Hand-over note after the visit to the rescue-van outfitter

They equip vans for mountain and coastal search teams, and want a drone in each: an electric aircraft that takes off and lands upright, and searches on fixed wings. They expect to take 50 a year. Volunteers will fly it. The outfitter trains them, and repairs the aircraft in its own workshop.

What they need:

- It carries their day-and-thermal search camera, looking straight down. The camera weighs 0.35 kg. Its body is 86 x 66 x 36 mm, with a lens barrel 50 mm across and 41 mm long below it, and four M3 threads in the underside on 66 x 44 mm.
- It searches for 45 minutes on one charge and covers at least 40 km of track. The vans charge six-cell 22.2 V lithium packs at 350 W, so search flight should draw no more than that.
- It works from a clearing 5 m across.
- Ready to fly it weighs 8 kg at most, since one person carries it the last stretch.
- Taken apart, no piece is longer than 1.2 m, which is the van's locker.
- Two people put it together in ten minutes with one hand tool, often in the dark. Pieces that look alike must not go into a wrong place.
- It flies in showers, and from -20 to 40 °C.
- The propellers stay dead until the pilot enables them from a distance. There must also be a stop on the aircraft itself.
- A damaged wing end or propeller can be changed without glue.
- It costs no more than 5,000 dollars to build, without the camera.

Processes and suppliers are open.

The designer's answer:

**What 45 minutes and 8 kg allow**

A plain multicopter is the simplest answer to a 5 m clearing. Hovering takes about 1,300 W, so 45 minutes need 975 Wh. At 182 Wh/kg that is a 5.4 kg pack, which leaves 2.6 kg for everything else. The wing has to carry the search.

I plan on 19 m/s: in 2,700 s that is 51 km. Search at 350 W uses 263 Wh, and two minutes of hover 43 Wh. A 16 Ah six-cell pack holds 355 Wh and weighs 1.95 kg.

The mass budget is 6.4 kg. My tally of pieces and cables comes nearer to 7.1 kg, so I work the loads with 70 N. Over 0.58 m² of wing the lift coefficient is then 70 / (221 Pa x 0.58) = 0.55, which is moderate.

**Separate drives for lift and cruise**

Tilting rotors would save the pusher's motor and propeller, 153 g. They would add tilt joints that carry full thrust, and one propeller would have to suit both hover and 19 m/s. I use four fixed lift rotors and one pusher. The price is 0.72 kg of lift drives that do nothing in cruise.

A tailplane would have to stand behind the rear rotors, and would be one more piece to align in the dark. The aircraft is therefore tailless, with a reflexed section, swept outer wings and two elevons. In return, its balance is tight.

**Rotors and pusher share the space**

The lift rotors are 18 inches, at 309 mm either side and 460 mm ahead and behind. The rear discs leave little room for the pusher. With booms 20 mm shorter its tip would clear them by 309 - √(228² - 139.5²) - 120.5 = 8 mm, which needs stiff, true booms. At 460 mm it clears them by 309 - √(228² - 159.5²) - 120.5 = 26 mm. A 10-inch pusher would take 6 mm of that, so it is 9.5 inches.

The legs hold the chord plane 140 mm up, which leaves 140 + 300 x sin 5° - 120 = 46 mm under the pusher. Legs 30 mm shorter would leave 16 mm, enough only for even ground and a touch-down that is not nose-up.

**Breaking down to 1.2 m**

A one-piece wing is 2 m long. Two halves would fit the locker, but the seam would run through the battery and camera bays. I use a centre section 664 mm wide and two outer wings, on a loose carbon joiner of 1,087 mm, the longest piece.

At 3 g an outer wing lifts about 53 N, centred 0.26 m outside the seam. The joiner, 15.9 x 14 mm, sees 13.8 N m / 157 mm³ = 88 MPa, little for carbon.

Each boom is a 20 x 18 mm carbon tube that slides to a stop in a socket. Two steel pins on each wing root pass through the sockets and booms as the wing slides on, so fitting the wing also locks the booms. One M4 screw from below holds each wing.

The rotors turn in two hands. A key in each socket admits only a boom whose end piece has the keyway of that hand. With like screws a spare rotor of the wrong hand would still fit a motor, so they stand 12 mm apart in anticlockwise hubs and motors, and 10 mm in clockwise ones.

The boom's end is ground to 19.9 mm for a 20 mm bore. At -20 °C the nylon socket shrinks by about 0.08 mm, so 0.02 mm of play remains.

**Carrying the booms' moment**

At 31 N of thrust a front boom bends with 31 N x 234 mm at the socket's mouth, or 28 MPa. The sockets sit between two 3 mm aluminium ribs on each side, which run unbroken to the joiner's sleeve. The other ribs and most of the frames are birch plywood, 3 mm thick, or 6 mm at the wing roots.

**Skins and pieces for 50 a year**

Laminated skins would be stiffer, but every set costs hours of lay-up. The cost aim decides for 1 mm ASA sheet, formed and routed. Upper and lower skins part on the chord plane, so each is an open, shallow shape.

Hatches, sockets, elevons, winglets and leading-edge strips are sintered PA12, which needs no tool for left and right. Ribs and trays are laser-cut. Only motor mounts and clamp caps are milled.

**What each drive must give**

- Lift: the centre of mass lies about 43 mm ahead of the rotors' middle, so each front rotor carries 70 x 503 / 920 / 2 = 19 N in hover. It can give about 31 N at 0.8 N m and 25 A, an estimate for the test stand. The controller is rated 40 A. In hover a front motor needs about 0.8 x 19 / 31 = 0.49 N m, more than the 0.42 N m it can hold without limit, so its heat over two minutes of hover is to be tested. A retaining screw takes the thrust to the lower ball bearing.
- Pusher: cruise takes 15.5 A x 0.0147 N m/A = 0.23 N m, against 0.3 N m lasting. The firewall bears on a shoulder in the tail cone.
- Elevons: full dynamic pressure on the whole surface gives 221 Pa x 0.013 m² x 0.021 m = 0.06 N m. The servo holds 0.3 N m through arms of equal length. Each elevon turns in four brass bushes on a 1.5 mm steel wire.

**Camera, battery and compass**

The camera sits at the centre of mass, so flying without it hardly changes the balance. Four dampers of 3 N/mm under 0.36 kg give 29 Hz, against 65 Hz from rotors at 3,900 rpm.

The pack lies in the nose between two fixed stops, so nobody can strap it in the wrong place. The compass is ahead of it. The nose hatch therefore hooks under its lip in front, and has magnets only at the rear.

**Power and leads**

With every motor at its peak the pack gives 4 x 25 + 27 = 127 A, through a 150 A plug and a 200 A switch. The plug's key is longer than its contacts, so a reversed plug stops before they touch. The switch closes only when the stop button is set and the pilot's radio has enabled it. The button is on the left wing's end, over 300 mm from the nearest disc; on the spine it would be under 100 mm ahead of the pusher's. The autopilot stays live on its own feed.

Motor leads run inside the booms to plugs in their ends, which mate as the boom goes home. A plug in each wing root does the same for the servo, on the left for the stop button, and on the right for the antenna.

**Building and servicing it**

Frames, sleeve and sockets are bonded first, then set into the lower shell. The upper shell closes over them with its hatch frames in place. The lift controllers, power board, autopilot and camera go in through the hatches, and the cruise controller from below. The propellers go on last. The cruise motor comes out backwards on its firewall, once its lead is unplugged at the controller and two screws are out. Wing roots cure on a master centre section, and boom sockets on a master wing root, so a spare wing fits any aircraft.

In the field the crew pushes in four booms with their rotors on, slides in the joiner, slides on the wings, turns two screws, straps in the pack, plugs it in and closes the hatches.

**Check against the brief**

The model that follows still lacks the camera's tilt; camera plate, camera port, middle hatch, rotor screws, lift motors, motor mounts, lift controllers, wing plugs and left lower skin hold up its release.

- Camera: met for fit; its four M3 threads and barrel suit the damped plate. Straight down: missed by a few degrees in cruise, since the camera is fixed square to the chord plane and the wing flies nose-up. Spacers under the rear dampers must tilt its plate by the cruise angle, to be measured in flight, and the hatch rib above and the port below must make room for it.
- 45 minutes, 40 km, 350 W: 15 A x 22.2 V = 333 W, and the drag of the legs' last 30 mm adds about 0.32 N x 19 m/s / 0.6 = 10 W; 306 of 355 Wh even at 350 W, and 51 km, all by calculation; to be tested in flight, and in frost, when the pack gives less. The 350 W isn't shown: 343 W leaves 7 W, camera and electronics take 16 W, and whether the 15 A includes them must be worked out. At -20 °C the pack can lose more than the 49 Wh to spare, so it leaves the van warm, in an insulated bag, still to be added to the kit, and is strapped in just before take-off.
- 5 m clearing: met on size, at 2.0 x 1.38 m; landing accuracy in gusts is to be tested.
- 8 kg: met by the estimate of 7.1 kg; to be weighed.
- 1.2 m: met, 1,087 mm.
- One tool: met, with one hex key. No mix-ups: met in the field. Booms and battery plug are keyed, and a rotor of the wrong hand finds no threads under its holes. A new motor must have its boom's hand, which the workshop checks; since either fits, motors and mounts of each hand must get their own screw pattern. Ten minutes: to be tested.
- Showers: to be tested. Hatches have gaskets and the bays drain, but the belly has open vents. The lift controllers above them must be sealed, as the cruise controller is.
- -20 to 40 °C: to be tested. The boom fit keeps only 0.02 mm of play in frost. ASA shrinks about 2 mm more than the carbon spar over a wing; the elastic bond needs a cold test, and first a sum of what its 0.15 mm and the ribs can take up.
- Remote enable: met. Safe stop on the aircraft: met, with the button on a wing end, clear of all discs. The radio cut still comes first.
- Propellers without glue: met for the pusher, missed for the lift rotors, whose screws need fresh thread lock, itself a glue. Screws with a locking patch must replace them. Wing ends: met. Two screws from below hold the winglet by its plug, since a bonded one could not be changed alone without glue. The whole outer wing changes with one screw, as all pins are set on a common master. The legs are bonded in, and a broken one is a workshop repair.
- Cost: not costed, so the 5,000 dollars are open until parts and labour are priced. Formed skins, laser-cut frames and tool-free sintering serve it.

Weak spots, which stay open:

- The stop button's leads pass through the left wing's plug, so a contact that opens there in flight stops all drives. Its hold under vibration is to be tested, and each of these leads needs a second contact in parallel.
- The stop button's nut is closed in the bonded wing. To change a failed button, the workshop cuts the lower skin open below it and bonds a patch over the hole; until then a spare wing serves. The skin needs a screwed cover there.
- The front rotors carry 55% of the weight. If their motors overheat in the hover test, larger ones must come.
- I estimate the static margin at 8 to 9% of the chord; a first flight must confirm it, once the finished aircraft's balance is measured.

design.py (build123d, millimetres) builds the pieces and their assembly, and ends with product, the parts list, where each made piece names the folder of its shop programs. Its other words: bodies: what moves as one, the first standing still; joins: how the copies of a body hold; joints: a tree, each at 0 in the pose drawn; loops: pins that close a linkage; cables: drawn only; order: each copy with the way it comes from, and how far; show: about six seconds of the product at work; yearly: how many are made in a year; spec: the ratings, loads, sizes and flows of such a product; drives: what moves each axis; tools: tool points with their payload; balances: it walks, flies, swims or balances. Part 1 of 4:

FILE: design.py
import functools
import math
from bisect import bisect
from collections import namedtuple

from build123d import *

# The airframe has its origin on the chord plane, midway between the rotors: x along the left wing, y aft, z up.

SIDES = (1, -1)  # left, right; also upper, lower
CHORD_Z, STANCE = 140, 5  # it stands nose down on three legs, and the pusher's disc clears the ground by 46
PLY, GLUE = 3, 0.15  # ribs and bond line
SKIN = 0.95
INNER = SKIN + GLUE  # depth of whatever is bonded under the skin
JOINT = 0.085  # each shell ends this far from the chord plane
STRIP_DEEP, STRIP_NOSE, STRIP_EDGE = (6.5, 9), 1.8, 0.9  # both skins lap on a strip inside the leading edge, deeper at the root
STRIP_UNDER, STRIP_BACK = INNER + 0.1, 0.4  # the outer wing's sharper nose sets it back
RIB_SEAT, RIB_CHEEK, BODY_STRIP_X, STRIP_JOINT_X = 5, 3, (76, 138), 610

# Plan of the wing
CREASE_X, SEAM_X, TIP_X, SEAM_GAP = 150, 332, 918, 0.2
NOSE_Y, LEAD_Y, TRAIL_Y, TAIL_Y, CONE_END_Y = -380, -170, 198, 222, 293
CHORD = TRAIL_Y - LEAD_Y
SWEEP = 30
EDGE = 1.2  # half of the trailing edge's thickness
LEAD = ((-15, -378), (0, NOSE_Y), (15, -378), (30, -371), (44, -358), (56, -338), (66, -311), (77, -278), (90, -244), (106, -213), (127, -187), (CREASE_X, LEAD_Y))
TRAIL = ((-40, 232), (0, 236), (40, 232), (60, TAIL_Y), (80, 210), (108, 202), (CREASE_X, TRAIL_Y), (SEAM_X, TRAIL_Y))
OUTER_TRAIL = ((300, TRAIL_Y), (SEAM_X, TRAIL_Y), (420, 199), (500, 210), (600, 236), (700, 268), (TIP_X, 338), (950, 348))
# Reflexed section: per cent of the chord, upper, lower, and what the root fairing adds to each
AEROFOIL = ((0, 0, 0, 0, 0), (2, 9, 6, 8, 5), (6, 16, 9.5, 9, 4), (12, 22, 12, 5, 2), (20, 25, 13, 2, 2), (27, 25, 14, 1, 3),
            (40, 21, 15, 4, 5), (50, 16, 15, 7, 8), (62, 10, 14, 10, 9), (75, 4, 10, 9, 8), (87, 1.5, 5, 5, 5), (100, 0, 0, 0, 0))
# Body: y, half width, crown, belly, fullness
BODY = ((NOSE_Y, 1, 0, 0, 3), (-372, 26, 5, 5, 3), (-357, 44, 14, 15, 3.5), (-338, 55, 22, 26, 4), (-305, 67, 32, 38, 4),
        (-255, 83, 41, 48, 4), (-200, 92, 47, 52, 4.5), (-150, 94, 49, 52, 4.5), (-90, 94, 47, 52, 4.5), (15, 92, 38, 47, 4),
        (100, 86, 31, 38, 3.3), (170, 70, 26, 29, 2.8), (TAIL_Y, 52, 24, 24, 2.4), (250, 42, 23, 23, 2.4), (CONE_END_Y, 30, 21, 21, 2.4))
# Tail cone: y, half width, roundness
CONE = ((TAIL_Y, 60, 0), (232, 47, 0.1), (244, 35, 0.5), (260, 26, 1), (280, 22, 1), (CONE_END_Y, 21, 1))
# Winglet: distance along its spine, leading edge, trailing edge, thickness against the root section's
WINGLET_RADIUS, WINGLET_CANT = 60, 70
WINGLET = ((0, 168, 338, 0.46), (18, 180, 344, 0.43), (34, 195, 350, 0.39), (49, 213, 358, 0.35), (62, 233, 366, 0.32), (75, 254, 375, 0.29),
           (89, 276, 385, 0.26), (103, 297, 396, 0.23), (118, 318, 409, 0.2), (133, 338, 423, 0.16), (143, 362, 431, 0.11), (146, 392, 434, 0.05))
PLUG_DEPTH, PRINT_WALL = 16, 0.9
WINGLET_SCREWS = ((911, 191), (911, 272))  # from below, through the skin into the winglet's plug

# Hatches: corners of the left half, each with its radius
HATCHES = {"nose": ((61, -156, 12), (56, -300, 150), (43, -350, 30), (15, -368, 30)), "middle": ((61, 13, 12), (61, -135, 12)),
           "rear": ((53, 174, 14), (58, 38, 14)), "shoulder": ((33, 19, 4.5), (33, -124, 4.5))}
SHOULDER_X = 111
HATCH_GAP, LIP, LIP_THICK = 0.6, 5, 1.8
GASKET_AT, GASKET_WIDE, GASKET_THICK, GASKET_HIGH = 2.3, 2.5, 1.5, 1  # foam in a gutter of the lip, squeezed by a third
# Ribs under each hatch keep its edge on the gasket against the suction of flight: a rim inside the lip and round the magnets' cups, and cross ribs
HATCH_RIM_AT, HATCH_RIB_WIDE, CUP_ROOM = LIP + 1, 1.2, 7.6
HATCH_RIB_DEEP = {"nose": 10, "middle": 8, "rear": 8, "shoulder": 8}
HATCH_RIB_Y = {"nose": (-335, -302, -242, -190), "middle": (-97, -25), "rear": (60, 152), "shoulder": (-102, -3)}
# The nose hatch hooks under its lip in front, which keeps magnets away from the compass, and is lifted by a clear tab.
# The middle hatch, over the battery's plug, has a tab too. The other hatches are then pushed up from inside, one after another
HATCH_FRONT_Y = HATCHES["nose"][-1][1]
HOOK_Y, HOOK_POST, HOOK_REACH, HOOK_WIDE, HOOK_HIGH = -361.6, 4, 5.4, 18, 2.4
HOOK_PLAY, HOOK_RAMP = 0.1, 40  # at the lip's edge; the ramp is steeper than the lip, and draws the hatch down on its gasket
TAB_Y, TAB_WIDE, TAB_LONG, TAB_THICK, TAB_ANGLE = {"Nose hatch": -158, "Middle hatch": 11}, 20, 14, 0.3, 20
MAGNET_D, MAGNET_H = 6, 2
MAGNETS = {"nose": ((52.5, -174), (-52.5, -174)), "middle": ((53.5, -112), (-53.5, -112), (53.5, -10), (-53.5, -10)),
           "rear": ((25, 45.5), (-25, 45.5), (35, 166.5), (-35, 166.5)),
           "shoulder": tuple((way * SHOULDER_X, y) for way in SIDES for y in (-116.5, 11.5))}

# Booms and lift drives
BOOM_X, BOOM_Z, MOTOR_Y = 309, -7, 460
BOOM_D, BOOM_BORE, SLEEVE_D = 20, 18, 23.5
MOUTH_Y = {-1: 226, 1: 241}  # front and rear sleeve, from the middle
BOOM_STOP_Y, PIN_Y, PIN_Z, PIN_D = 104, 126, -2.5, 4
BOOM_FIT_D, BOOM_FIT_LONG = 19.9, 135  # ground to h7, to slide in the reamed socket, which shrinks in frost
END_HEAD, END_LONG, END_HEAD_D = 8, 30, 19.4  # the boom's end piece
KEY_ANGLE, KEY_RADIUS, KEY_WIDE, KEY_LONG, KEY_PLAY = 45, 7.6, 3.4, 5, 0.3  # below and outboard, so a boom of the other hand stays out
POLE_CIRCLE, PLUG_D, PLUG_FLAT, PLUG_LONG, PLUG_BED = 6.8, 12, 4.5, 12, 0.3  # the receptacle floats on a bed of silicone
SOCKET_TENON, SOCKET_TENON_AT = (8, 4), (99, -3)  # into the rib on each side
DOWEL_Y, DOWEL_D, DOWEL_LONG = 48, 3, 6  # holds the motor upright on its boom
CLAMP_FROM, CLAMP_TO, CLAMP_HALF, CLAMP_HIGH, SPLIT = 33, 63, 12.5, 12, 0.4  # from the motor's axis and the boom's
CLAMP_SCREWS = [(x, y) for x in (16, -16) for y in (38, 58)]  # at 0.4 N m they hold about 13 N m on the boom
SEAT_Z, SEAT_FROM, MOUNT_UNDER, BARREL_FROM, EAR_TOP = -1.5, 29, -6, 23, 4
MOTOR_CIRCLE, ROTOR_SCREW_Y = 25, {1: 6, -1: 5}  # four M3 in the base, two under the rotor, closer for the clockwise hand
Outrunner = namedtuple("Outrunner", "d high stator stack base")
LIFT, CRUISE = Outrunner(52, 24, 46, 10, 44), Outrunner(35, 41, 28, 20, 34)
HUB_HIGH, PLATE_THICK = 5, 1.5
# Blades: radius, ahead of and behind the pitch axis, angle, thickness, rise
ROTOR = ((6, 6, 6, 0, 3.6, 0), (32, 9, 9, 10, 3.8, 0), (52, 12, 21, 21, 3.4, 0.5), (74, 14, 27, 19, 3, 1.5), (105, 14, 25, 14, 2.6, 3),
         (150, 11, 19, 9.5, 2, 6), (200, 7, 12, 7, 1.4, 9), (218, 4, 9, 6.5, 1.1, 10), (228, 0, 6, 6, 0.8, 11))
PUSHER = ((5, 4, 4, 30, 5, 0), (20, 7, 7, 38, 4, 0), (40, 11, 13, 34, 3, 0), (62, 10, 12, 24, 2.2, 0), (94, 6, 8, 17, 1.5, 0), (120.5, 2, 3, 13, 0.8, 0))
PUSHER_HAND, PUSHER_HUB, PUSHER_ANGLE, SPINNER_D, SPINNER_LONG, SPINNER_TAPPED = -1, 9, 25, 22, 24, 13
DRIVE_PINS, DRIVE_PIN_D = ((6, 0), (-6, 0)), 2.5  # on the cruise motor's face
FIREWALL_Y, FIREWALL_D, FIREWALL_THICK = 249, 38.7, 6
RETAINER_ANGLES, RETAINER_SEAT = (225, 315), 21.5  # two screws from below keep firewall and motor in the cone
NOSE_LEG_Y, REAR_LEG_Y, NOSE_LEG, KEEL_WIDE, FOOT_HIGH, FOOT_SEAT = -195, 200, (26, 15), 28, 8, 2.2

# Frames of the centre section
FRONT_SPAR_Y, MAIN_SPAR_Y, NOSE_FORMER_Y, CAMERA_FORMER_Y, TAIL_FORMER_Y = -146, 27.5, -297, -93, 117
LAP_Z = {FRONT_SPAR_Y: 0, MAIN_SPAR_Y: -7}  # where the slots meet; the main spar's stay clear of the joiner's hole
SPAR_TENON, SPAR_TENON_Z, TRAY_TENON, TRAY_TENON_X, TRAY_TENON_PLAY = 10, 3, 12, 12, 0.5
TRAY_HALF, TRAY_NOSE_HALF, TRAY_TAPER = 38, 28, 20  # the tray narrows with the belly
REAR_STOP_Y, REAR_STOP_HALF, REAR_STOP_TOP = FRONT_SPAR_Y + PLY + 0.1, 52, 14
WALL_X, INNER_RIB_X, END_RIB_X = 69, 155, SEAM_X - PLY / 2
BOOM_RIB_X = 2 * BOOM_X - END_RIB_X
BAY_HALF = WALL_X - PLY / 2 - 0.1
JOINER_Y, JOINER_Z, JOINER_LONG, JOINER_SLEEVE, BUFFER_THICK = 38, 1, 1087, 18, 3
TRAY_Z, FLOOR_Z, SHELF_Z, PLATE_Z = -35, -18, -0.5, -6.5  # top faces
BEARER_Y = (-102, -8)
TONGUE_Y, TONGUE_WIDE, TONGUE_THICK, LATCH_X, LATCH_SEAT_Z = -20, 14, 4, 314, -8
WING_PLUG_Y, WING_PLUG_Z = -56, 3
CABLE_NOTCH_X = 222
PITOT_X, PITOT_TIP_Y, PITOT_NOSE_Y, HOLDER_D = -144, -214, -189, 8
STOP_AT, STOP_D, COLLAR_D, COLLAR_HIGH, COLLAR_PROUD = (765, 130), 12, 17, 6, 1  # the stop button on the left wing's end, clear of all discs
ANTENNA_AT = (-7.5, 17)  # along the right hinge and behind it

# Equipment
# The pack's place between its two stops sets the balance for wing flight
BATTERY, BATTERY_Y, BATTERY_STOP, STRAP_Y, STRAP_WIDE, STRAP_THICK = (88, 150, 72), -220, 6, (-260, -170), 20, 1.2
BATTERY_HEADROOM, HANDLE_Z = BATTERY_STOP + 1.5, 42
CAMERA_Y, PORT_D, DAMPER_HIGH = -42, 56, 10
CAMERA_DAMPERS = [(x, CAMERA_Y + y) for x in (36, -36) for y in (43, -43)]
CAMERA_HOLES = [(x, y) for x in (33, -33) for y in (22, -22)]
BOARD, BOARD_Y, BOARD_THICK, BOARD_CORNER, STANDOFF_HIGH = (88, 64), 84, 1.6, 3, 8
BOARD_HOLES = [(x, y) for x in (39, -39) for y in (27, -27)]
BOARD_PLUGS = {"drives": (0, -23), "converters": (0, -11.3), "cruise": (32, -14), "inner": (16.5, -26), "outer": (28.5, -26),
               "autopilot": (-26, 25), "servos": (-2, 25), "computer": (22, 25)}
AS150, AS150_LONG, MAIN_LEAD_D = (26, 13), 22, 6.3  # 7 mm contacts on 8 AWG wire
AS150_KEY, AS150_KEY_AT = (4, 2, 12), 4  # longer than the contacts, so that a reversed plug stops before they touch
AS150_POLES, MAIN_POLES, XT30_POLES = (("red", 6.5), ("black", -6.5)), (("red", -5.5), ("black", 5.5)), (("red", 2.5), ("black", -2.5))
XT60_POLES = (("red", 3.6), ("black", -3.6))
POWER_MODULE, POWER_MODULE_Y, POWER_MODULE_Z, AIRSPEED_X, NIPPLE_PITCH, PAD = (52, 30, 14), -64, 8, -124, 4, 2
BATTERY_PLUG_X, BATTERY_PLUG_Z, MAIN_LEAD_X, SPAR_SLOT_X, SPAR_SLOT_Z = 12, 6, 59, 58, 6
AUTOPILOT_Y, CRUISE_ESC_Y, NOSE_UNIT_Y = 141, 176, -338
RECEIVER_X, PACK_LEAD_PITCH = -12, 6.4  # the compass stands away from the pack's leads, which lie close together so that their fields cancel
PACK_LEAD_Z, PACK_LOOP_Y = 27, -88  # they leave its rear face, and loop round to their plug
AUTOPILOT_DAMPERS = [(x, AUTOPILOT_Y + y) for x in (29, -29) for y in (12, -12)]
ESC_X, ESC_Y, ESC_EARS, MODULE_Y, MODULE_EARS, EAR_THICK = (-13, 13), -26, 26, -92, 23, 2.5  # about the shoulder bay's middle
VENTS = [(way * (SHOULDER_X + x), -36) for way in SIDES for x in (-13, 0, 13)]
DRAINS = ((0, NOSE_FORMER_Y - 6), (22, -153), (-22, -153), (0, -100), (0, -83), (0, 34))  # at the lowest point of each bay

# Outer wing
ROOT_RIB_THICK, RIB_X = 6, (440, 548, 720, 810, 900)
SPAR_Y, SPAR_Z, SPAR_D = 64, 1, 10  # where it passes the first rib
HINGE, HINGE_SWEEP, ELEVON_SPAN, WIRE_D = (597, 188, -1.4), 19, 308, 1.5
ELEVON_ENDS = ((4.3, 45), (3.8, 38))  # nose radius and chord, inboard and outboard
COVE, RAIL_THICK, CHEEK, END_PLAY, KNUCKLES, KNUCKLE_WIDE = 5.2, 3.5, 4, 0.8, (74, 200), 6
WIRE_ROOM = 1.5  # beyond the hinge wire's inboard end, since the rail shrinks more in frost than the wire
BUSH_D, BUSH_BORE, BUSH_LONG = 2.5, 1.55, 3
BUSH_AT = (0, *(s - (KNUCKLE_WIDE + END_PLAY) / 2 - BUSH_LONG for s in KNUCKLES), ELEVON_SPAN - BUSH_LONG)
HORN_AT, HORN_LONG, HORN_THICK, ROD_LONG, ROD_END, LINK_LONG, BALL_WIDE, LUG_THICK = 60, 16, 3, 95, 10, 16, 5, 2
SERVO_BAY, SERVO_BAY_AT, COVER_Z = (64, 54), (45, -102), -7.2  # along the hinge and, being negative, ahead of it
COVER_SCREWS = [(SERVO_BAY_AT[0] + s, SERVO_BAY_AT[1] + t) for s in (28, -28) for t in (20, -20)]
SERVO_SCREWS = [(40, SERVO_BAY_AT[1] + t) for t in (19, -19)]

UP, DOWN = (Align.CENTER, Align.CENTER, Align.MIN), (Align.CENTER, Align.CENTER, Align.MAX)
ALONG_HINGE = Plane(HINGE).rotated((0, 0, HINGE_SWEEP))
PLUMB = Vector(0, math.sin(math.radians(STANCE)), math.cos(math.radians(STANCE)))  # upright, as the airframe sees it


# ---------------------------------------------------------------- the faired surface


@functools.cache
def slopes(rows, column):
    rates = [(b[column] - a[column]) / (b[0] - a[0]) for a, b in zip(rows, rows[1:])]
    return [r[0] for r in rows], [rates[0], *(2 * p * q / (p + q) if p * q > 0 else 0 for p, q in zip(rates, rates[1:])), rates[-1]]


def curve(rows, at, column=1):
    """A fair curve through a column of a table, which never overshoots its rows."""
    places, rates = slopes(rows, column)
    k = min(max(bisect(places, at) - 1, 0), len(rows) - 2)
    step = places[k + 1] - places[k]
    t = min(max((at - places[k]) / step, 0), 1)
    return ((1 + 2 * t) * rows[k][column] + t * step * rates[k]) * (1 - t) ** 2 + ((3 - 2 * t) * rows[k + 1][column] + (t - 1) * step * rates[k + 1]) * t * t


ROUND_NOSED = tuple((math.sqrt(row[0] / 100), *row[1:]) for row in AEROFOIL)


def aerofoil(u, side, size=1.0):
    """Height of the section at the share u of its chord."""
    return size * curve(ROUND_NOSED, math.sqrt(u), 1 if side > 0 else 2) + EDGE * u


def edges_at(x, outer):
    """Leading and trailing edge of the outer wing or of the centre section."""
    if outer:
        return LEAD_Y + (x - SEAM_X) * math.tan(math.radians(SWEEP)), curve(OUTER_TRAIL, x)
    return curve(LEAD, abs(x)), curve(TRAIL, abs(x))


def hump(x, y, side, half):
    return curve(BODY, y, 2 if side > 0 else 3) * max(1 - (abs(x) / half) ** curve(BODY, y, 4), 0) ** 1.5


def height(x, y, side, outer=False):
    """Distance of the upper or lower surface from the chord plane: wing and body, blended."""
    lead, trail = edges_at(x, outer)
    u = min(max((y - lead) / (trail - lead), 0), 1)
    if outer:
        return aerofoil(u, side, (trail - lead) / CHORD)
    fairing = max(1 - (x / CREASE_X) ** 2, 0) ** 2 * curve(ROUND_NOSED, math.sqrt(u), 3 if side > 0 else 4)
    return math.hypot(aerofoil(u, side) + fairing, hump(x, y, side, curve(BODY, y)))


def inside(x, y, side, depth=INNER):
    """The same for the surface that lies depth under the skin's outside."""
    outer = x > SEAM_X
    lean_x, lean_y = (height(x + dx, y + dy, side, outer) - height(x - dx, y - dy, side, outer) for dx, dy in ((0.5, 0), (0, 0.5)))
    lean = max(math.hypot(lean_x, lean_y), 1e-9)
    turns = (math.atan(lean) * share for share in (0.9, 1, 1.1, 1.2, 1.35))
    return min(height(x - lean_x / lean * depth * math.sin(a), y - lean_y / lean * depth * math.sin(a), side, outer) - depth * math.cos(a) for a in turns)


def on_skin(x, y, side=1, outer=False):
    """The plane that touches the skin there, its z pointing out."""
    lean_x, lean_y = (height(x + dx, y + dy, side, outer) - height(x - dx, y - dy, side, outer) for dx, dy in ((0.5, 0), (0, 0.5)))
    return Plane((x, y, side * height(x, y, side, outer)), x_dir=(1, 0, side * lean_x), z_dir=(-lean_x, -lean_y, side))


def half_width(y, z):
    """How far the lower shell's room reaches to each side at that level."""
    return next(x for x in range(BODY[7][1]) if inside(x + 1, y, -1) < -z)


def section(x, side, depth, outer=False):
    """Half a section at x, depth under the outside, closed 4 past the chord plane."""
    def spot(x, s):
        lead, trail = edges_at(x, outer)
        y = lead + (trail - lead) * s * s * (2 - s)
        return Vector(x, y, side * height(x, y, side, outer))

    points = []
    for s in (k / 36 for k in range(37)):
        along = spot(x, min(s + 0.002, 1)) - spot(x, max(s - 0.002, 0))
        across = Vector(1, 0, 0) if abs(x) >= CREASE_X and not outer else spot(x + 0.2, s) - spot(x - 0.2, s)
        points.append(spot(x, s) - across.cross(along).normalized() * side * depth)
    slant = edges_at(x + 0.5, outer)[1] - edges_at(x - 0.5, outer)[1]
    points[-1] = Vector(x, edges_at(x, outer)[1] - depth * math.hypot(1, slant), points[-1].Z)  # the trailing edge is closed, as its bond face
    first, last = points[0], points[-1]
    foot = [last, Vector(last.X, last.Y, -4 * side), Vector(first.X, first.Y, -4 * side), first]
    return points, foot


def section_wire(x, side, depth, outer=False, flat=False):
    points, foot = ([Vector(x, p.Y, p.Z) if flat else p for p in row] for row in section(x, side, depth, outer))
    return Wire([Edge.make_spline(points, parameters=list(range(len(points)))), *(Edge.make_line(a, b) for a, b in zip(foot, foot[1:]))])


@functools.cache
def body_loft(side, depth=0):
    """Half of the blended body, from crease to crease."""
    return Solid.make_loft([section_wire(CREASE_X * k / 20, side, depth) for k in range(-20, 21)])


def straight_wing(side, depth, start, long):
    return Solid.extrude(Face(section_wire(start, side, depth)), (long, 0, 0))


@functools.cache
def centre_loft(side, depth=0, past=0):
    """Half of the centre section: the body and the two straight wings."""
    long = SEAM_X - SEAM_GAP + past - CREASE_X
    return body_loft(side, depth).fuse(*(straight_wing(side, depth, way * CREASE_X, way * long) for way in SIDES))


@functools.cache
def wing_loft(side, depth=0, past=0):
    """Half of the left outer wing."""
    start, end = SEAM_X + SEAM_GAP - past, TIP_X - SEAM_GAP + past
    return Solid.make_loft([section_wire(start + (end - start) * k / 20, side, depth, True, k in (0, 20)) for k in range(21)])


# ---------------------------------------------------------------- plans and outlines


def rounded(corners):
    """A polygon from (x, y, radius)."""
    with BuildSketch() as plan:
        turn = sum(a[0] * b[1] - b[0] * a[1] for a, b in zip(corners, [*corners[1:], corners[0]]))
        Polygon(*[c[:2] for c in (corners if turn > 0 else corners[::-1])], align=None)
        for x, y, radius in corners:
            if radius:
                fillet(plan.vertices().sort_by_distance((x, y, 0))[0], radius)
    return plan.sketch


def both_halves(corners):
    return [*corners, *((-x, y, radius) for x, y, radius in corners[::-1])]


def hatch_plan(name, grow=0):
    """The opening of a hatch; the shoulder hatch is the left one."""
    with BuildSketch() as plan:
        with Locations((SHOULDER_X if name == "shoulder" else 0, 0)):
            add(rounded(both_halves(HATCHES[name])))
        if grow:
            offset(amount=grow, kind=Kind.ARC if grow > 0 else Kind.INTERSECTION)
    return plan.sketch


def openings(names=tuple(HATCHES), grow=0):
    with BuildSketch() as plan:
        for name in names:
            add(hatch_plan(name, grow))
        if "shoulder" in names:
            with Locations((-2 * SHOULDER_X, 0)):
                add(hatch_plan("shoulder", grow))
    return plan.sketch


def socket_slot(end, side, grow=0):
    """Where a boom socket passes through the upper or lower shell, about the boom's axis."""
    edge = (TRAIL_Y if end > 0 else -LEAD_Y) + 6
    if side < 0:
        half = [(12.3, edge, 0), (12.3, 90, 20), (7, 62, 5)]
    elif end > 0:
        half = [(9.8, edge, 0), (9.3, 160, 0), (7.6, 126, 0), (4.6, 96, 3)]
    else:
        half = [(9.8, edge, 0), (9.8, -LEAD_Y - 5, 2.5)]
    return rounded(both_halves([(x + grow, end * (y - grow * (y < 170)), radius) for x, y, radius in half]))


def shell_cuts(side):
    """All that the router cuts out of the upper or lower centre shell."""
    with BuildSketch() as plan:
        with Locations((BOOM_X, 0), (-BOOM_X, 0)):
            for end in SIDES:
                add(socket_slot(end, side, 0.15))
        with Locations((PITOT_X, LEAD_Y - 6)):
            RectangleRounded(HOLDER_D + 0.6, 24, 2)
        if side > 0:
            add(openings())
        else:  # ports and vents
            with Locations((0, CAMERA_Y)):
                Circle(PORT_D / 2)
            with Locations((0, NOSE_UNIT_Y)):
                SlotOverall(36, 16)
            with Locations(*VENTS):
                SlotOverall(36, 5, rotation=90)
            with Locations((0, CRUISE_ESC_Y)):
                RectangleRounded(26, 64, 4)  # the cruise controller's fins stand out here, and the air goes on to the motor
            with Locations(*DRAINS):
                Circle(2.5)
            with Locations((0, NOSE_LEG_Y)):
                SlotOverall(*(size + 2 * GLUE for size in NOSE_LEG), rotation=90)
            with Locations((LATCH_X, TONGUE_Y), (-LATCH_X, TONGUE_Y)):
                Circle(4.5)
    return plan.sketch


def wing_cuts(side, antenna=False):
    """All that the router cuts out of a left wing skin."""
    with BuildSketch() as plan:
        with Locations(Location(HINGE[:2], HINGE_SWEEP)):
            with Locations((ELEVON_SPAN / 2, 35 - COVE)):
                RectangleRounded(ELEVON_SPAN + 2 * END_PLAY, 70, 1.6)
            if side < 0:
                with Locations(SERVO_BAY_AT):
                    RectangleRounded(*SERVO_BAY, 4)
            if antenna:
                with Locations((ANTENNA_AT[0], 4)):
                    Circle(1.75)
        if side < 0:
            with Locations(*WINGLET_SCREWS):
                Circle(1.25)
        elif not antenna:  # the stop button, on the left wing
            with Locations(STOP_AT):
                Circle(COLLAR_D / 2 + 0.25)
    return plan.sketch


def contour(start, end, side, x=None, y=None, thick=PLY, depth=INNER):
    """Points under the skin along a rib at x or a former at y, clear of it on both faces."""
    count = max(round(abs(end - start) / (14 if y is None else 6)), 8)
    shares = [k / count for k in range(count + 1)]
    places = [start + (end - start) * (s if x is None else s * s * (2 - s)) for s in shares]
    return [(v, side * min(inside(*((v, y + d) if x is None else (x + d, v)), side, depth) for d in (-thick / 2, thick / 2))) for v in places]


def rib_outline(start, end, top=None, **where):
    """The room between the shells, or between the lower one and the level top."""
    lower = contour(start, end, -1, **where)
    upper = contour(start, end, 1, **where) if top is None else [(start, top), (end, top)]
    with BuildSketch() as outline:
        with BuildLine():
            Spline(*lower)
            Line(lower[-1], upper[-1])
            Spline(*upper[::-1]) if top is None else Line(*upper)
            Line(upper[0], lower[0])
        make_face()
    return outline.sketch


def rib_window(start, end, margin, **where):
    places = (start, (start + end) / 2, end)
    level = lambda v, side: contour(v, v + 1, side, depth=INNER + margin, **where)[0][1]
    return rounded([(v, level(v, side), 2.5 if v != places[1] else 0) for side in (-1, 1) for v in places[::-side]])


def half_lap(at, side, level):
    """The slot in which a rib and a spar cross, open upward or downward."""
    return rounded([(at + way * (PLY + GLUE) / 2, z, 0) for way, z in ((-1, level), (1, level), (1, 70 * side), (-1, 70 * side))])


def foot_seat(x, y):
    """The end of a leg, level with the ground."""
    return Plane((x, y, -(CHORD_Z + y * PLUMB.Y) / PLUMB.Z), x_dir=(1, 0, 0), z_dir=PLUMB).offset(FOOT_HIGH)


def plate(outline, thick=PLY):
    """A flat piece, about its middle plane."""
    with BuildPart() as piece:
        extrude(outline, amount=thick / 2, both=True)
    return piece.part


def mirrored(piece):
    return mirror(piece, Plane.YZ)


# ---------------------------------------------------------------- shells and hatches


def centre_shell(side):
    with BuildPart() as shell:
        add(centre_loft(side))
        with Locations((0, 0, side * (JOINT - 10))):
            Box(4 * SEAM_X, 4 * SEAM_X, 20, mode=Mode.SUBTRACT)
        with Locations((0, TAIL_Y + 20, 0)):
            Box(4 * SEAM_X, 40, 200, mode=Mode.SUBTRACT)
        add(centre_loft(side, SKIN, 3), mode=Mode.SUBTRACT)
        extrude(shell_cuts(side), amount=80, both=True, mode=Mode.SUBTRACT)
    return shell.part


def make_upper_shell():
    return centre_shell(1)


def make_lower_shell():
    return centre_shell(-1)


@functools.cache
def wing_skin(side, antenna=False):
    with BuildPart() as skin:
        add(wing_loft(side))
        with Locations((0, 0, side * (JOINT - 10))):
            Box(4 * TIP_X, TIP_X, 20, mode=Mode.SUBTRACT)
        add(wing_loft(side, SKIN, 3), mode=Mode.SUBTRACT)
        extrude(wing_cuts(side, antenna), amount=80, both=True, mode=Mode.SUBTRACT)
    return skin.part


def make_left_upper_skin():
    return wing_skin(1)


def make_left_lower_skin():
    return wing_skin(-1)


def make_right_upper_skin():
    return mirrored(wing_skin(1, True))


def make_right_lower_skin():
    return mirrored(wing_skin(-1))


def strip_reach(x):
    """The strip's nose, its depth along y, and what the sweep stretches depths by."""
    lead, trail = edges_at(x, x > SEAM_X)
    slant = math.hypot(1, edges_at(x + 0.5, x > SEAM_X)[0] - edges_at(x - 0.5, x > SEAM_X)[0])
    return lead + (STRIP_UNDER + STRIP_BACK * (x > SEAM_X)) * slant, slant * (STRIP_DEEP[0] + (STRIP_DEEP[1] - STRIP_DEEP[0]) * min((trail - lead) / CHORD, 1)), slant


def strip_section(x, seat=False):
    """A channel; or, just under its surface, the solid seat of a rib."""
    nose, deep, slant = strip_reach(x)
    nose, deep, depth = (nose + 0.6, deep + RIB_SEAT, STRIP_UNDER + 0.4) if seat else (nose, deep, INNER if CREASE_X < x < SEAM_X or x >= STRIP_JOINT_X else STRIP_UNDER)
    upper, lower = ([Vector(x, y, side * inside(x, y, side, depth)) for y in (nose + deep * (k / 4) ** 1.7 for k in range(1, 5))] for side in SIDES)
    rim = [*upper[::-1], Vector(x, nose, (upper[0].Z + lower[0].Z) / 5), *lower]
    outside = Edge.make_spline(rim, parameters=list(range(len(rim))))
    if seat:
        return Wire([outside, Edge.make_line(rim[-1], rim[0])])
    hollow = [lower[-1] + (0, 0, STRIP_EDGE), Vector(x, nose + STRIP_NOSE * slant, (upper[0].Z + lower[0].Z) / 2), upper[-1] - (0, 0, STRIP_EDGE)]
    return Wire([outside, Edge.make_line(rim[-1], hollow[0]), Edge.make_spline(hollow, parameters=[0, 1, 2]), Edge.make_line(hollow[-1], rim[0])])


def rib_nose(x):
    return sum(strip_reach(x + PLY / 2)[:2]) + 0.3


@functools.cache
def edge_strip(start, end):
    """Lines the leading edge: it lays the two skins level, gives each a lap to bond to, and has a slot for each rib's nose."""
    with BuildPart() as strip:
        add(Solid.make_loft([strip_section(start + (end - start) * k / 6) for k in range(7)]))
        for x in RIB_X:
            if start < x < end:
                add(Solid.make_loft([strip_section(x + way * (PLY / 2 + RIB_CHEEK), True) for way in (-1, 1)]))
                with Locations((x, rib_nose(x) - 0.1, 0)):
                    Box(PLY + GLUE, 30, 40, align=(Align.CENTER, Align.MIN, Align.CENTER), mode=Mode.SUBTRACT)
    return strip.part


def make_left_body_strip():
    return edge_strip(*BODY_STRIP_X)


def make_right_body_strip():
    return mirrored(make_left_body_strip())


def make_centre_strip():
    return edge_strip(INNER_RIB_X + PLY / 2 + 0.1, BOOM_RIB_X - PLY / 2 - 0.1)


def make_left_inner_strip():
    return edge_strip(SEAM_X + ROOT_RIB_THICK + 0.1, STRIP_JOINT_X - 0.1)


def make_right_inner_strip():
    return mirrored(make_left_inner_strip())


def make_left_outer_strip():
    return edge_strip(STRIP_JOINT_X, RIB_X[-1] - PLY / 2 - 0.1)


def make_right_outer_strip():
    return mirrored(make_left_outer_strip())


def within_rim(name, depth):
    """What lies that far inside the outer face of a hatch's rim."""
    with BuildSketch() as plan:
        if name == "shoulder":
            with Locations((SHOULDER_X, 0)):
                add(rounded(both_halves([(x - HATCH_RIM_AT - depth, y - math.copysign(HATCH_RIM_AT + depth, y), 2 - depth) for x, y, _ in HATCHES[name]])))
        else:
            add(hatch_plan(name, -HATCH_RIM_AT - depth))
        with Locations(*[tuple(on_skin(*spot).offset(-INNER - MAGNET_H).origin)[:2] for spot in MAGNETS[name]]):
            Circle(CUP_ROOM + depth, mode=Mode.SUBTRACT)
    return plan.sketch


def hatch_ribs(name):
    """They rise past the skin, and are trimmed with their hatch."""
    with BuildPart() as ribs:
        with BuildSketch():
            add(within_rim(name, HATCH_RIB_WIDE))
            with Locations(*[(0, y) for y in HATCH_RIB_Y[name]]):
                Rectangle(2 * CREASE_X, HATCH_RIB_WIDE, mode=Mode.SUBTRACT)
        pockets = extrude(amount=80, dir=(0, 0, 1), mode=Mode.PRIVATE)
        extrude(within_rim(name, 0), amount=80, dir=(0, 0, 1))
        add(pockets, mode=Mode.SUBTRACT)
        add(Pos(0, 0, -HATCH_RIB_DEEP[name]) * body_loft(1), mode=Mode.SUBTRACT)
    return ribs.part


@functools.cache
def hatch(name):
    with BuildPart() as cover:
        extrude(hatch_plan(name, -HATCH_GAP), amount=80)
        add(body_loft(1, SKIN), mode=Mode.SUBTRACT)
        add(hatch_ribs(name))
        add(body_loft(1), mode=Mode.INTERSECT)
    return cover.part


def make_nose_hatch():
    tip, heel, edge = HOOK_Y - HOOK_REACH, HOOK_Y + HOOK_POST, HATCH_FRONT_Y + LIP
    under_lip = lambda y: inside(HOOK_WIDE / 2, edge, 1, INNER + LIP_THICK) - HOOK_PLAY + (y - edge) * math.tan(math.radians(HOOK_RAMP))
    with BuildPart() as cover:
        extrude(hatch_plan("nose", -HATCH_GAP), amount=80)
        add(body_loft(1, SKIN), mode=Mode.SUBTRACT)
        add(hatch_ribs("nose"))
        with BuildSketch(Plane.YZ):
            Polygon((tip, under_lip(tip) - HOOK_HIGH), (heel, under_lip(heel) - HOOK_HIGH), (heel, 40), (HOOK_Y, 40), (HOOK_Y, under_lip(HOOK_Y)), (tip, under_lip(tip)), align=None)
        extrude(amount=HOOK_WIDE / 2, both=True)
        add(body_loft(1), mode=Mode.INTERSECT)
    return cover.part


def make_middle_hatch():
    return hatch("middle")


def make_rear_hatch():
    return hatch("rear")


def make_left_shoulder_hatch():
    return hatch("shoulder")


def make_right_shoulder_hatch():
    return mirrored(hatch("shoulder"))


def gasket_track(names, wide, plan=openings):
    with BuildSketch() as track:
        add(plan(names, wide / 2 - GASKET_AT))
        add(plan(names, -wide / 2 - GASKET_AT), mode=Mode.SUBTRACT)
    return track.sketch


@functools.cache
def make_gasket(name):
    """At its free thickness."""
    with BuildPart() as gasket:
        extrude(gasket_track(name, GASKET_WIDE, hatch_plan), amount=80, dir=(0, 0, 1))
        add(body_loft(1, SKIN + GASKET_HIGH - GASKET_THICK), mode=Mode.INTERSECT)
        add(body_loft(1, SKIN + GASKET_HIGH), mode=Mode.SUBTRACT)
    return gasket.part


def make_hatch_tab():
    """Clear tape."""
    with BuildPart() as tab:
        Box(TAB_WIDE, TAB_LONG, TAB_THICK, align=(Align.CENTER, Align.MAX, Align.MIN))
        Box(TAB_WIDE, TAB_LONG, TAB_THICK, rotation=(TAB_ANGLE, 0, 0), align=(Align.CENTER, Align.MIN, Align.MIN))
    return tab.part


def hatch_frame(*names):
    """The lip that hatches lie on, bonded under the shell, with a gutter for the gasket and a cup for each magnet."""
    with BuildPart() as frame:
        with BuildSketch(Plane.XY.offset(2)):
            add(openings(names, LIP))
            if "shoulder" in names:
                with Locations((0, -55)):
                    Rectangle(2 * SHOULDER_X, 110)  # ties the three lips together
            if "nose" in names:
                with Locations((0, NOSE_Y)):
                    Rectangle(CREASE_X + 20, 190)  # lines the whole nose
            add(openings(names[:1], -LIP), mode=Mode.SUBTRACT)
            if "shoulder" in names:
                with Locations((SHOULDER_X, 0), (-SHOULDER_X, 0)):
                    add(rounded(both_halves([(x - LIP, y - math.copysign(LIP, y), 1) for x, y, _ in HATCHES["shoulder"]])), mode=Mode.SUBTRACT)
        extrude(amount=80)
        add(body_loft(1, INNER), mode=Mode.INTERSECT)
        add(body_loft(1, INNER + LIP_THICK), mode=Mode.SUBTRACT)
        seat = INNER + 2 * MAGNET_H
        with Locations(*[on_skin(*spot).offset(-seat) for name in names for spot in MAGNETS[name]]):
            with Locations((0, 0, -1)):
                Cylinder(5.6, seat - 0.9, align=UP)
            Cylinder(MAGNET_D / 2 + 0.08, 8, align=UP, mode=Mode.SUBTRACT)
            with Locations((0, 0, MAGNET_H - 0.2)):
                Cylinder(MAGNET_D / 2 + HATCH_GAP, 8, align=UP, mode=Mode.SUBTRACT)
        gutter = extrude(gasket_track(names, GASKET_WIDE + 2 * GLUE), amount=80, dir=(0, 0, 1), mode=Mode.PRIVATE)
        add(gutter - body_loft(1, SKIN + GASKET_HIGH), mode=Mode.SUBTRACT)
    return frame.part


def make_stop_seat():
    """Bonded under the left wing's upper skin, with a collar that stands through it."""
    with BuildPart() as seat:
        with Locations(STOP_SEAT):
            Cylinder(COLLAR_D / 2 + 6, COLLAR_HIGH, align=DOWN)
        add(Pos(0, 0, -GLUE) * wing_loft(1, SKIN, 3), mode=Mode.INTERSECT)
        with Locations(STOP_SEAT):
            Cylinder(COLLAR_D / 2, COLLAR_HIGH, align=DOWN)
            Cylinder(STOP_D / 2 + 0.25, 20, mode=Mode.SUBTRACT)
    return seat.part


def make_nose_hatch_frame():
    return hatch_frame("nose")


def make_middle_hatch_frame():
    return hatch_frame("middle", "shoulder")


def make_rear_hatch_frame():
    return hatch_frame("rear")


def cone_section(y):
    half, roundness = curve(CONE, y), curve(CONE, y, 2)
    rims = []
    for side in SIDES:
        across = [half * (roundness * math.sin(math.pi * k / 24) + (1 - roundness) * k / 12) for k in range(-12, 13)]
        lens = [math.hypot(EDGE, hump(x, y, side, min(curve(BODY, y), half))) for x in across]
        ellipse = [max(hump(0, y, side, half) * math.sqrt(max(1 - (x / half) ** 2, 0)), 0.3) for x in across]
        rims.append([Vector(x, y + 0.1 * (y == TAIL_Y), side * (a + (b - a) * roundness)) for x, a, b in zip(across, lens, ellipse)])
    upper, lower = rims[0], rims[1][::-1]
    order = list(range(len(upper)))
    return Wire([Edge.make_spline(upper, parameters=order), Edge.make_line(upper[-1], lower[0]), Edge.make_spline(lower, parameters=order), Edge.make_line(lower[-1], upper[0])])


def radial(angle, radius):
    """An axis that points away from z."""
    return Rot(0, 0, angle) * Pos(radius, 0, 0) * Rot(0, 90, 0)


def make_tail_cone():
    """A piece of its own, since a formed shell cannot close round the motor."""
    spigot = 10
    with BuildPart() as cone:
        add(Solid.make_loft([cone_section(TAIL_Y + (CONE_END_Y - TAIL_Y) * k / 10) for k in range(11)]))
        with BuildSketch(Plane.XZ.offset(spigot - TAIL_Y)):
            add(rib_outline(-38, 38, y=TAIL_Y - spigot / 2, thick=spigot))
        extrude(amount=-spigot - 1)
        for y, half, high in ((TAIL_Y - spigot - 1, 30, 20.5), (234, 27, 19.5), (FIREWALL_Y - 3, 21.5, 19.5)):
            with BuildSketch(Plane.XZ.offset(-y)):
                Ellipse(half, high)
        loft(mode=Mode.SUBTRACT)
        with Locations(Plane.XZ.offset(-FIREWALL_Y)):
            Cylinder(17, 10, mode=Mode.SUBTRACT)
            Cylinder(FIREWALL_D / 2 + GLUE, 60, align=DOWN, mode=Mode.SUBTRACT)  # the firewall stops on this shoulder, which takes the thrust
        with Locations(*[Location(Plane.XZ.offset(-FIREWALL_Y - FIREWALL_THICK / 2)) * radial(angle, RETAINER_SEAT) for angle in RETAINER_ANGLES]):
            Cylinder(1.75, 10, mode=Mode.SUBTRACT)
            Cylinder(3.25, 10, align=UP, mode=Mode.SUBTRACT)
    return cone.part


def winglet_section(row, wall=0.0):
    far, lead, trail, size = row
    turn = min(far / WINGLET_RADIUS, math.radians(WINGLET_CANT))
    along, normal = Vector(math.cos(turn), 0, math.sin(turn)), Vector(-math.sin(turn), 0, math.cos(turn))
    origin = Vector(TIP_X, 0, WINGLET_RADIUS) - normal * WINGLET_RADIUS + along * (far - turn * WINGLET_RADIUS)
    blunt = EDGE - 0.6 * far / WINGLET[-1][0]
    start, end = (3.5 / (trail - lead), 0.78) if wall else (0, 1)
    points = []
    for k in range(-12, 13):
        s, side = abs(k) / 12, 1 if k < 0 else -1
        u = start + (end - start) * s * s * (2 - s)
        high = (aerofoil(u, side, size) + (blunt - EDGE) * u - wall * 1.1) * (min(4 * s, 1) if wall else 1)
        points.append(origin + Vector(0, lead + (trail - lead) * u, 0) + normal * side * high)
    return Wire([Edge.make_spline(points, parameters=list(range(len(points)))), Edge.make_line(points[-1], points[0])])


@functools.cache
def make_left_winglet():
    lead = edges_at(TIP_X, True)[0]
    with BuildPart() as winglet:
        add(Solid.make_loft([winglet_section(row) for row in WINGLET]))
        add(Solid.make_loft([winglet_section(row, PRINT_WALL) for row in ((2, 170, 339, 0.45), *WINGLET[1:9])]), mode=Mode.SUBTRACT)
        with BuildSketch(Plane.YZ.offset(TIP_X - PLUG_DEPTH)):  # the plug that is screwed between the skins
            add(rib_outline(lead + 10, lead + 112, x=TIP_X - PLUG_DEPTH / 2, thick=PLUG_DEPTH))
        extrude(amount=PLUG_DEPTH)
        with BuildSketch(Plane.YZ.offset(TIP_X - PLUG_DEPTH)):
            add(rib_window(lead + 32, lead + 96, 1.2, x=TIP_X - PLUG_DEPTH / 2, thick=PLUG_DEPTH))
        extrude(amount=PLUG_DEPTH + 3, mode=Mode.SUBTRACT)
        with Locations(*winglet_seats(1)):
            Cylinder(0.85, 15, mode=Mode.SUBTRACT)
    return winglet.part


def make_right_winglet():
    return mirrored(make_left_winglet())


# ---------------------------------------------------------------- frames of the centre section


def spar(y):
    """A spar from boom rib to boom rib, slotted from above for the walls and ribs between."""
    half = BOOM_RIB_X + PLY / 2
    with BuildSketch() as outline:
        add(rib_outline(-half, half, y=y))
        Rectangle(2 * (half - PLY - 0.1), 200, mode=Mode.INTERSECT)
        for way in SIDES:
            for x in (WALL_X, INNER_RIB_X):
                add(half_lap(way * x, 1, LAP_Z[y]), mode=Mode.SUBTRACT)
    return outline.sketch


def make_front_spar():
    with BuildSketch() as outline:
        add(spar(FRONT_SPAR_Y))
        with Locations(*[(way * (BOOM_RIB_X - 1), SPAR_TENON_Z) for way in SIDES]):
            Rectangle(PLY + 1.8, SPAR_TENON)
        add(rounded(both_halves([(BATTERY[0] / 2 + 2, TRAY_Z + BATTERY[2] + BATTERY_HEADROOM, 7), (BATTERY[0] / 2 + 2, TRAY_Z - PLY, 5)])), mode=Mode.SUBTRACT)
        with Locations(*[(way * SPAR_SLOT_X, SPAR_SLOT_Z) for way in SIDES]):
            SlotOverall(23, 10, rotation=90, mode=Mode.SUBTRACT)  # for the leads from the nose
        with Locations(*[(way * x, 4) for way in SIDES for x in (96, 190, 250)]):
            SlotOverall(32, 11, mode=Mode.SUBTRACT)
        with Locations((PITOT_X, 0)):
            Circle(HOLDER_SPIGOT_D / 2 + 0.1, mode=Mode.SUBTRACT)
    return plate(outline.sketch)


def make_main_spar():
    with BuildSketch() as outline:
        add(spar(MAIN_SPAR_Y))
        add(rounded(both_halves([(34, 32, 8), (56, 22, 6), (56, FLOOR_Z - PLY, 1)])), mode=Mode.SUBTRACT)
        with Locations((CABLE_NOTCH_X, -14), (-CABLE_NOTCH_X, -14)):
            RectangleRounded(14, 13, 3, mode=Mode.SUBTRACT)
    return plate(outline.sketch)


def make_bay_wall():
    with BuildSketch() as outline:
        add(rib_outline(-250, 124, x=WALL_X))
        with BuildLine():  # the hatch frame passes over it
            under = Spline(*contour(-116, 6, 1, x=WALL_X, depth=INNER + LIP_THICK + GLUE))
            Polyline(under @ 1, (6, 70), (-116, 70), under @ 0)
        make_face(mode=Mode.SUBTRACT)
        for y, level in LAP_Z.items():
            add(half_lap(y, -1, level), mode=Mode.SUBTRACT)
        for start, end in ((-226, -162), (-132, -100), (56, 104)):
            add(rib_window(start, end, 6, x=WALL_X), mode=Mode.SUBTRACT)
        with Locations((-4, 5)):
            RectangleRounded(50, 24, 5, mode=Mode.SUBTRACT)
        with Locations((JOINER_Y, JOINER_Z)):
            Circle(JOINER_SLEEVE / 2 + 0.05, mode=Mode.SUBTRACT)
    return plate(outline.sketch)

def make_centre_rib():
    with BuildSketch() as outline:
        add(rib_outline(LEAD_Y + 5, 160, x=BOOM_RIB_X))
        for y, level in LAP_Z.items():
            add(half_lap(y, -1, level), mode=Mode.SUBTRACT)
        for start, end in ((-134, -96), (-88, -40), (-32, 18), (54, 92)):
            add(rib_window(start, end, 3, x=BOOM_RIB_X), mode=Mode.SUBTRACT)
        with Locations((JOINER_Y, JOINER_Z)):
            Circle(JOINER_SLEEVE / 2 + 0.05, mode=Mode.SUBTRACT)
    return plate(outline.sketch)


def socket_rib(outline, windows):
    with BuildSketch() as rib:
        add(outline)
        for start, end in windows:
            add(rib_window(start, end, 3, x=BOOM_RIB_X), mode=Mode.SUBTRACT)
        with Locations(*[(end * SOCKET_TENON_AT[0], SOCKET_TENON_AT[1]) for end in SIDES]):
            RectangleRounded(*(size + 2 * GLUE for size in SOCKET_TENON), 0.5, mode=Mode.SUBTRACT)
    return plate(rib.sketch)


def make_boom_rib():
    with BuildSketch() as outline:
        add(rib_outline(LEAD_Y + 5, 150, x=BOOM_RIB_X))
        with Locations((FRONT_SPAR_Y, SPAR_TENON_Z)):
            Rectangle(PLY + 2 * GLUE, SPAR_TENON + 2 * GLUE, mode=Mode.SUBTRACT)
        with Locations((JOINER_Y, JOINER_Z)):
            Circle(JOINER_SLEEVE / 2 + 0.05, mode=Mode.SUBTRACT)
    return socket_rib(outline.sketch, ((-136, -110), (-88, -48), (-42, -14), (-8, 20), (54, 88)))


def seam_rib(x, thick, pin_hole, tongue_play):
    with BuildSketch() as outline:
        add(rib_outline(edges_at(x + thick / 2, x > SEAM_X)[0] + 3, 172, x=x, thick=thick))
        with Locations((JOINER_Y, JOINER_Z)):
            Circle(JOINER_SLEEVE / 2 + 0.05, mode=Mode.SUBTRACT)
        with Locations((PIN_Y, PIN_Z), (-PIN_Y, PIN_Z)):
            Circle(pin_hole / 2, mode=Mode.SUBTRACT)
        with Locations((TONGUE_Y, 0)):
            Rectangle(TONGUE_WIDE + tongue_play, TONGUE_THICK + tongue_play, mode=Mode.SUBTRACT)
        with Locations((WING_PLUG_Y, WING_PLUG_Z)):
            Circle(5.05, mode=Mode.SUBTRACT)
    return outline.sketch


def make_end_rib():
    return socket_rib(seam_rib(END_RIB_X, PLY, PIN_D + 0.8, 0.8), ((-152, -134), (-90, -66), (-46, -33), (-7, 22), (54, 88)))


def make_root_rib():
    """Pins, tongue and plug are set by curing on a master centre section, common to all aircraft."""
    return plate(seam_rib(SEAM_X + ROOT_RIB_THICK / 2, ROOT_RIB_THICK, PIN_D + 0.1, 0.2), ROOT_RIB_THICK)


def make_nose_former():
    """Carries the tray, and is the battery's front stop: the pack is lifted over it by its handle. Its foot follows the rising belly."""
    top = TRAY_Z + BATTERY_STOP
    with BuildPart() as former:
        with Locations((0, NOSE_FORMER_Y, top)):
            Box(2 * half_width(NOSE_FORMER_Y - PLY / 2, top - PLY), PLY, 20, align=DOWN)
        add(body_loft(-1, INNER), mode=Mode.INTERSECT)
        with Locations(*[(way * TRAY_TENON_X, NOSE_FORMER_Y, TRAY_Z - PLY / 2) for way in SIDES]):
            Box(TRAY_TENON + TRAY_TENON_PLAY, 2 * PLY, PLY + TRAY_TENON_PLAY, mode=Mode.SUBTRACT)
    return former.part


def make_battery_stop():
    """The battery's rear stop, tenoned into the tray and lapped on the front spar. It carries the battery's socket."""
    with BuildSketch() as outline:
        add(rounded(both_halves([(REAR_STOP_HALF, REAR_STOP_TOP, 3), (REAR_STOP_HALF, TRAY_Z, 0)])))
        with Locations(*[(way * TRAY_TENON_X, TRAY_Z) for way in SIDES]):
            RectangleRounded(TRAY_TENON, 2 * PLY, 1)
        with Locations((0, TRAY_Z + 18)):
            SlotOverall(70, 16, mode=Mode.SUBTRACT)
    return plate(outline.sketch)


def make_camera_former():
    """Carries the floor."""
    with BuildSketch() as outline:
        add(rib_outline(-BAY_HALF, BAY_HALF, top=FLOOR_Z - PLY, y=CAMERA_FORMER_Y))
        with Locations((22, -31), (-22, -31)):
            SlotOverall(34, 9, mode=Mode.SUBTRACT)
    return plate(outline.sketch)


def make_tail_former():
    half = half_width(TAIL_FORMER_Y, FLOOR_Z - 2 * PLY)
    with BuildSketch() as outline:
        add(rib_outline(-half, half, top=FLOOR_Z - PLY, y=TAIL_FORMER_Y))
        with Locations((0, -29)):
            SlotOverall(40, 7, mode=Mode.SUBTRACT)
    return plate(outline.sketch)


def make_battery_tray():
    front, rear = NOSE_FORMER_Y + PLY / 2 + 0.1, CAMERA_FORMER_Y - PLY / 2 - 0.1
    with BuildSketch() as outline:
        add(rounded(both_halves([(TRAY_HALF, rear, 0), (TRAY_HALF, front + TRAY_TAPER, 0), (TRAY_NOSE_HALF, front, 0)])))
        with Locations(*[(way * TRAY_TENON_X, NOSE_FORMER_Y + 1) for way in SIDES]):
            Rectangle(TRAY_TENON, PLY + 2)
        with Locations(*[(way * TRAY_TENON_X, REAR_STOP_Y + GLUE) for way in SIDES]):
            Rectangle(TRAY_TENON + TRAY_TENON_PLAY, PLY + TRAY_TENON_PLAY, mode=Mode.SUBTRACT)
        with Locations((0, -120)):
            SlotOverall(52, 16, mode=Mode.SUBTRACT)
    return plate(outline.sketch)


def make_equipment_floor():
    step = MAIN_SPAR_Y - PLY / 2 - 0.1
    taper = [(min(half_width(y, FLOOR_Z - PLY) - 1, 54), y, 0) for y in (80, 120, 160, 190, 208)]
    with BuildSketch() as outline:
        add(rounded(both_halves([(BAY_HALF, CAMERA_FORMER_Y - PLY / 2, 0), (BAY_HALF, step, 0), (54, step, 0), *taper])))
        with Locations((0, CAMERA_Y)):
            Circle(29, mode=Mode.SUBTRACT)
        with Locations((0, BOARD_Y)):
            RectangleRounded(56, 50, 8, mode=Mode.SUBTRACT)
            with Locations(*BOARD_HOLES):
                Circle(1.7, mode=Mode.SUBTRACT)
        with Locations((0, AUTOPILOT_Y - 8)):
            RectangleRounded(34, 18, 6, mode=Mode.SUBTRACT)
        with Locations((0, CRUISE_ESC_Y)):
            with Locations((10.5, 0), (-10.5, 0)):
                RectangleRounded(9, 26, 3, mode=Mode.SUBTRACT)  # for the cruise controller's plugs
            with Locations(*NUT_HOLES):
                Circle(1.7, mode=Mode.SUBTRACT)
        with Locations((50, CAMERA_Y), (-50, CAMERA_Y)):
            SlotOverall(60, 16, rotation=90, mode=Mode.SUBTRACT)
        with Locations(*CAMERA_DAMPERS, *AUTOPILOT_DAMPERS):
            Circle(1.7, mode=Mode.SUBTRACT)
    return plate(outline.sketch)


def make_camera_plate():
    with BuildSketch() as outline:
        RectangleRounded(88, 98, 6)
        Circle(26, mode=Mode.SUBTRACT)
        with Locations(*[(x, y - CAMERA_Y) for x, y in CAMERA_DAMPERS]):
            Circle(1.7, mode=Mode.SUBTRACT)
        with Locations(*CAMERA_HOLES):
            Circle(1.7, mode=Mode.SUBTRACT)
    return plate(outline.sketch)


def make_nose_shelf():
    level = SHELF_Z - PLY
    rim = []
    for x in range(-54, 55, 6):
        lead = edges_at(x, False)[0]
        rim.append((x, next(y for y in (lead + 2 + k / 20 for k in range(400)) if inside(x, y, -1) > -level)))
    with BuildSketch() as outline:
        with BuildLine():
            Spline(*rim)
            Polyline(rim[-1], (54, -323), (-54, -323), rim[0])
        make_face()
        with Locations((30, -334), (-30, -334)):
            Circle(5, mode=Mode.SUBTRACT)
    return plate(outline.sketch)


def bearer(y):
    return plate(rib_outline(SHOULDER_X - 33, SHOULDER_X + 33, top=PLATE_Z - PLATE_THICK, y=y))


def make_front_bearer():
    return bearer(BEARER_Y[0])


def make_rear_bearer():
    return bearer(BEARER_Y[1])


PLATE_HOLES = [*((x, ESC_Y + way * ESC_EARS) for x in ESC_X for way in SIDES), (MODULE_EARS, MODULE_Y), (-MODULE_EARS, MODULE_Y)]
NUT_HOLES = [(0, way * ESC_EARS) for way in SIDES]
CLINCH_HOLE = 4.2  # for a self-clinching nut M3


def cooling_plate_blank():
    """Two lift controllers bear on it with their whole backs: it takes up their heat in the two minutes of hover, and the vents below cool it."""
    with BuildSketch() as outline:
        with Locations((0, -53)):
            RectangleRounded(58, 120, 4)
        with Locations((0, -69)):
            SlotOverall(46, 16, mode=Mode.SUBTRACT)
    return outline.sketch


def make_cooling_plate():
    with BuildPart() as tray:
        extrude(cooling_plate_blank(), amount=PLATE_THICK)
        with Locations(*PLATE_HOLES):
            Cylinder(CLINCH_HOLE / 2, 10, mode=Mode.SUBTRACT)
    return tray.part


def nut_plate_blank():
    with BuildSketch() as outline:
        SlotCenterToCenter(2 * ESC_EARS, 11.5, rotation=90)
    return outline.sketch


def make_nut_plate():
    """Lies on the floor, so that the cruise controller is screwed on from outside."""
    with BuildPart() as strip:
        extrude(nut_plate_blank(), amount=PLATE_THICK)
        with Locations(*NUT_HOLES):
            Cylinder(CLINCH_HOLE / 2, 10, mode=Mode.SUBTRACT)
    return strip.part


def plug_outline(grow=0):
    """Of the booms' plugs and receptacles, with the flat toward y."""
    with BuildSketch() as outline:
        Circle(PLUG_D / 2 + grow)
        with Locations((0, PLUG_FLAT + grow)):
            Rectangle(PLUG_D + 2, 4, align=(Align.CENTER, Align.MIN), mode=Mode.SUBTRACT)
    return outline.sketch


@functools.cache
def boom_socket(end):
    """Sleeve and cradle between the two ribs of the left side; end is -1 in front, and 1 behind, where it has a leg."""
    half, mouth, far = END_RIB_X - BOOM_X - PLY / 2 - 0.1, MOUTH_Y[end], 146 if end > 0 else 160
    axis = Plane((0, 0, BOOM_Z), x_dir=(1, 0, 0), z_dir=(0, end, 0))
    with BuildPart() as socket:
        with BuildSketch(Plane.YZ):
            add(rib_outline(*sorted((end * 92, end * far)), x=BOOM_X))
        extrude(amount=half, both=True)
        with Locations((0, 0, 8)):
            Box(50, 400, 30, align=UP, mode=Mode.SUBTRACT)
        with BuildSketch(Plane.YZ.shift_origin((0, end * SOCKET_TENON_AT[0], SOCKET_TENON_AT[1]))):
            RectangleRounded(*SOCKET_TENON, 0.5)
        extrude(amount=half + PLY - 0.5, both=True)
        for start, stop in ((94, PIN_Y - 4), (PIN_Y + 4, far - 2)):
            with Locations((0, end * (start + stop) / 2, 0)):
                Box(2 * half - 3, stop - start, 60, mode=Mode.SUBTRACT)
        for side in SIDES:
            slot = extrude(Pos(BOOM_X, 0, side * JOINT) * socket_slot(end, side), amount=30, dir=(0, 0, side), mode=Mode.PRIVATE)
            add(Pos(-BOOM_X, 0, 0) * (slot & straight_wing(side, 0, BOOM_X - 20, 40)))
        with BuildSketch(Plane.XY.offset(BOOM_Z)):
            with BuildLine():
                fair = TangentArc((SLEEVE_D / 2, end * BOOM_STOP_Y), (4, end * 66), tangent=(0, -end))
                Polyline(fair @ 1, (0, end * 66), (0, end * mouth), (SLEEVE_D / 2, end * mouth), fair @ 0)
            make_face()
        revolve(axis=Axis((0, 0, BOOM_Z), (0, 1, 0)))
        if end > 0:  # leg
            for level, long, wide in ((Plane((0, REAR_LEG_Y - 14, BOOM_Z - 4)), 16, 8), (foot_seat(0, REAR_LEG_Y), 7.5, 7)):
                with BuildSketch(level):
                    Ellipse(long, wide, rotation=90)
            loft()
            with Locations(foot_seat(0, REAR_LEG_Y)):
                Cylinder(1.15, 10, align=UP, mode=Mode.SUBTRACT)
        with Locations((0, end * 70.5, -10.5)):  # the leads turn inboard here
            Box(50, 40, 30, align=UP, mode=Mode.SUBTRACT)
        with Locations(axis.offset(BOOM_STOP_Y)):
            Cylinder(BOOM_D / 2, 200, align=UP, mode=Mode.SUBTRACT)
        with BuildSketch(Plane.XZ.shift_origin((0, 0, BOOM_Z)).offset(-end * BOOM_STOP_Y)):
            add(plug_outline(PLUG_BED))
        extrude(amount=end * PLUG_LONG, mode=Mode.SUBTRACT)
        with Locations(axis.offset(BOOM_STOP_Y)):
            Box(9.6, 5.6, PLUG_LONG + 2, align=DOWN, mode=Mode.SUBTRACT)  # the leads pass through the receptacle's shoulder
        with Locations(Pos(0, end * (BOOM_STOP_Y + KEY_LONG / 2 - 0.5), BOOM_Z) * Rot(0, KEY_ANGLE, 0) * Pos(KEY_RADIUS, 0, 0)):
            Box(3, KEY_LONG + 1, KEY_WIDE, align=(Align.MIN, Align.CENTER, Align.CENTER))
        with Locations(axis.offset(mouth)):
            Cone(BOOM_D / 2 - 0.1, BOOM_D / 2 + 0.7, 0.8, align=DOWN, mode=Mode.SUBTRACT)
        with Locations(Plane.YZ.shift_origin((0, end * PIN_Y, PIN_Z))):
            Cylinder(PIN_D / 2 + 0.25, 60, mode=Mode.SUBTRACT)
    return socket.part


def make_front_left_socket():
    return boom_socket(-1)


def make_front_right_socket():
    return mirrored(boom_socket(-1))


def make_rear_left_socket():
    return boom_socket(1)


def make_rear_right_socket():
    return mirrored(boom_socket(1))
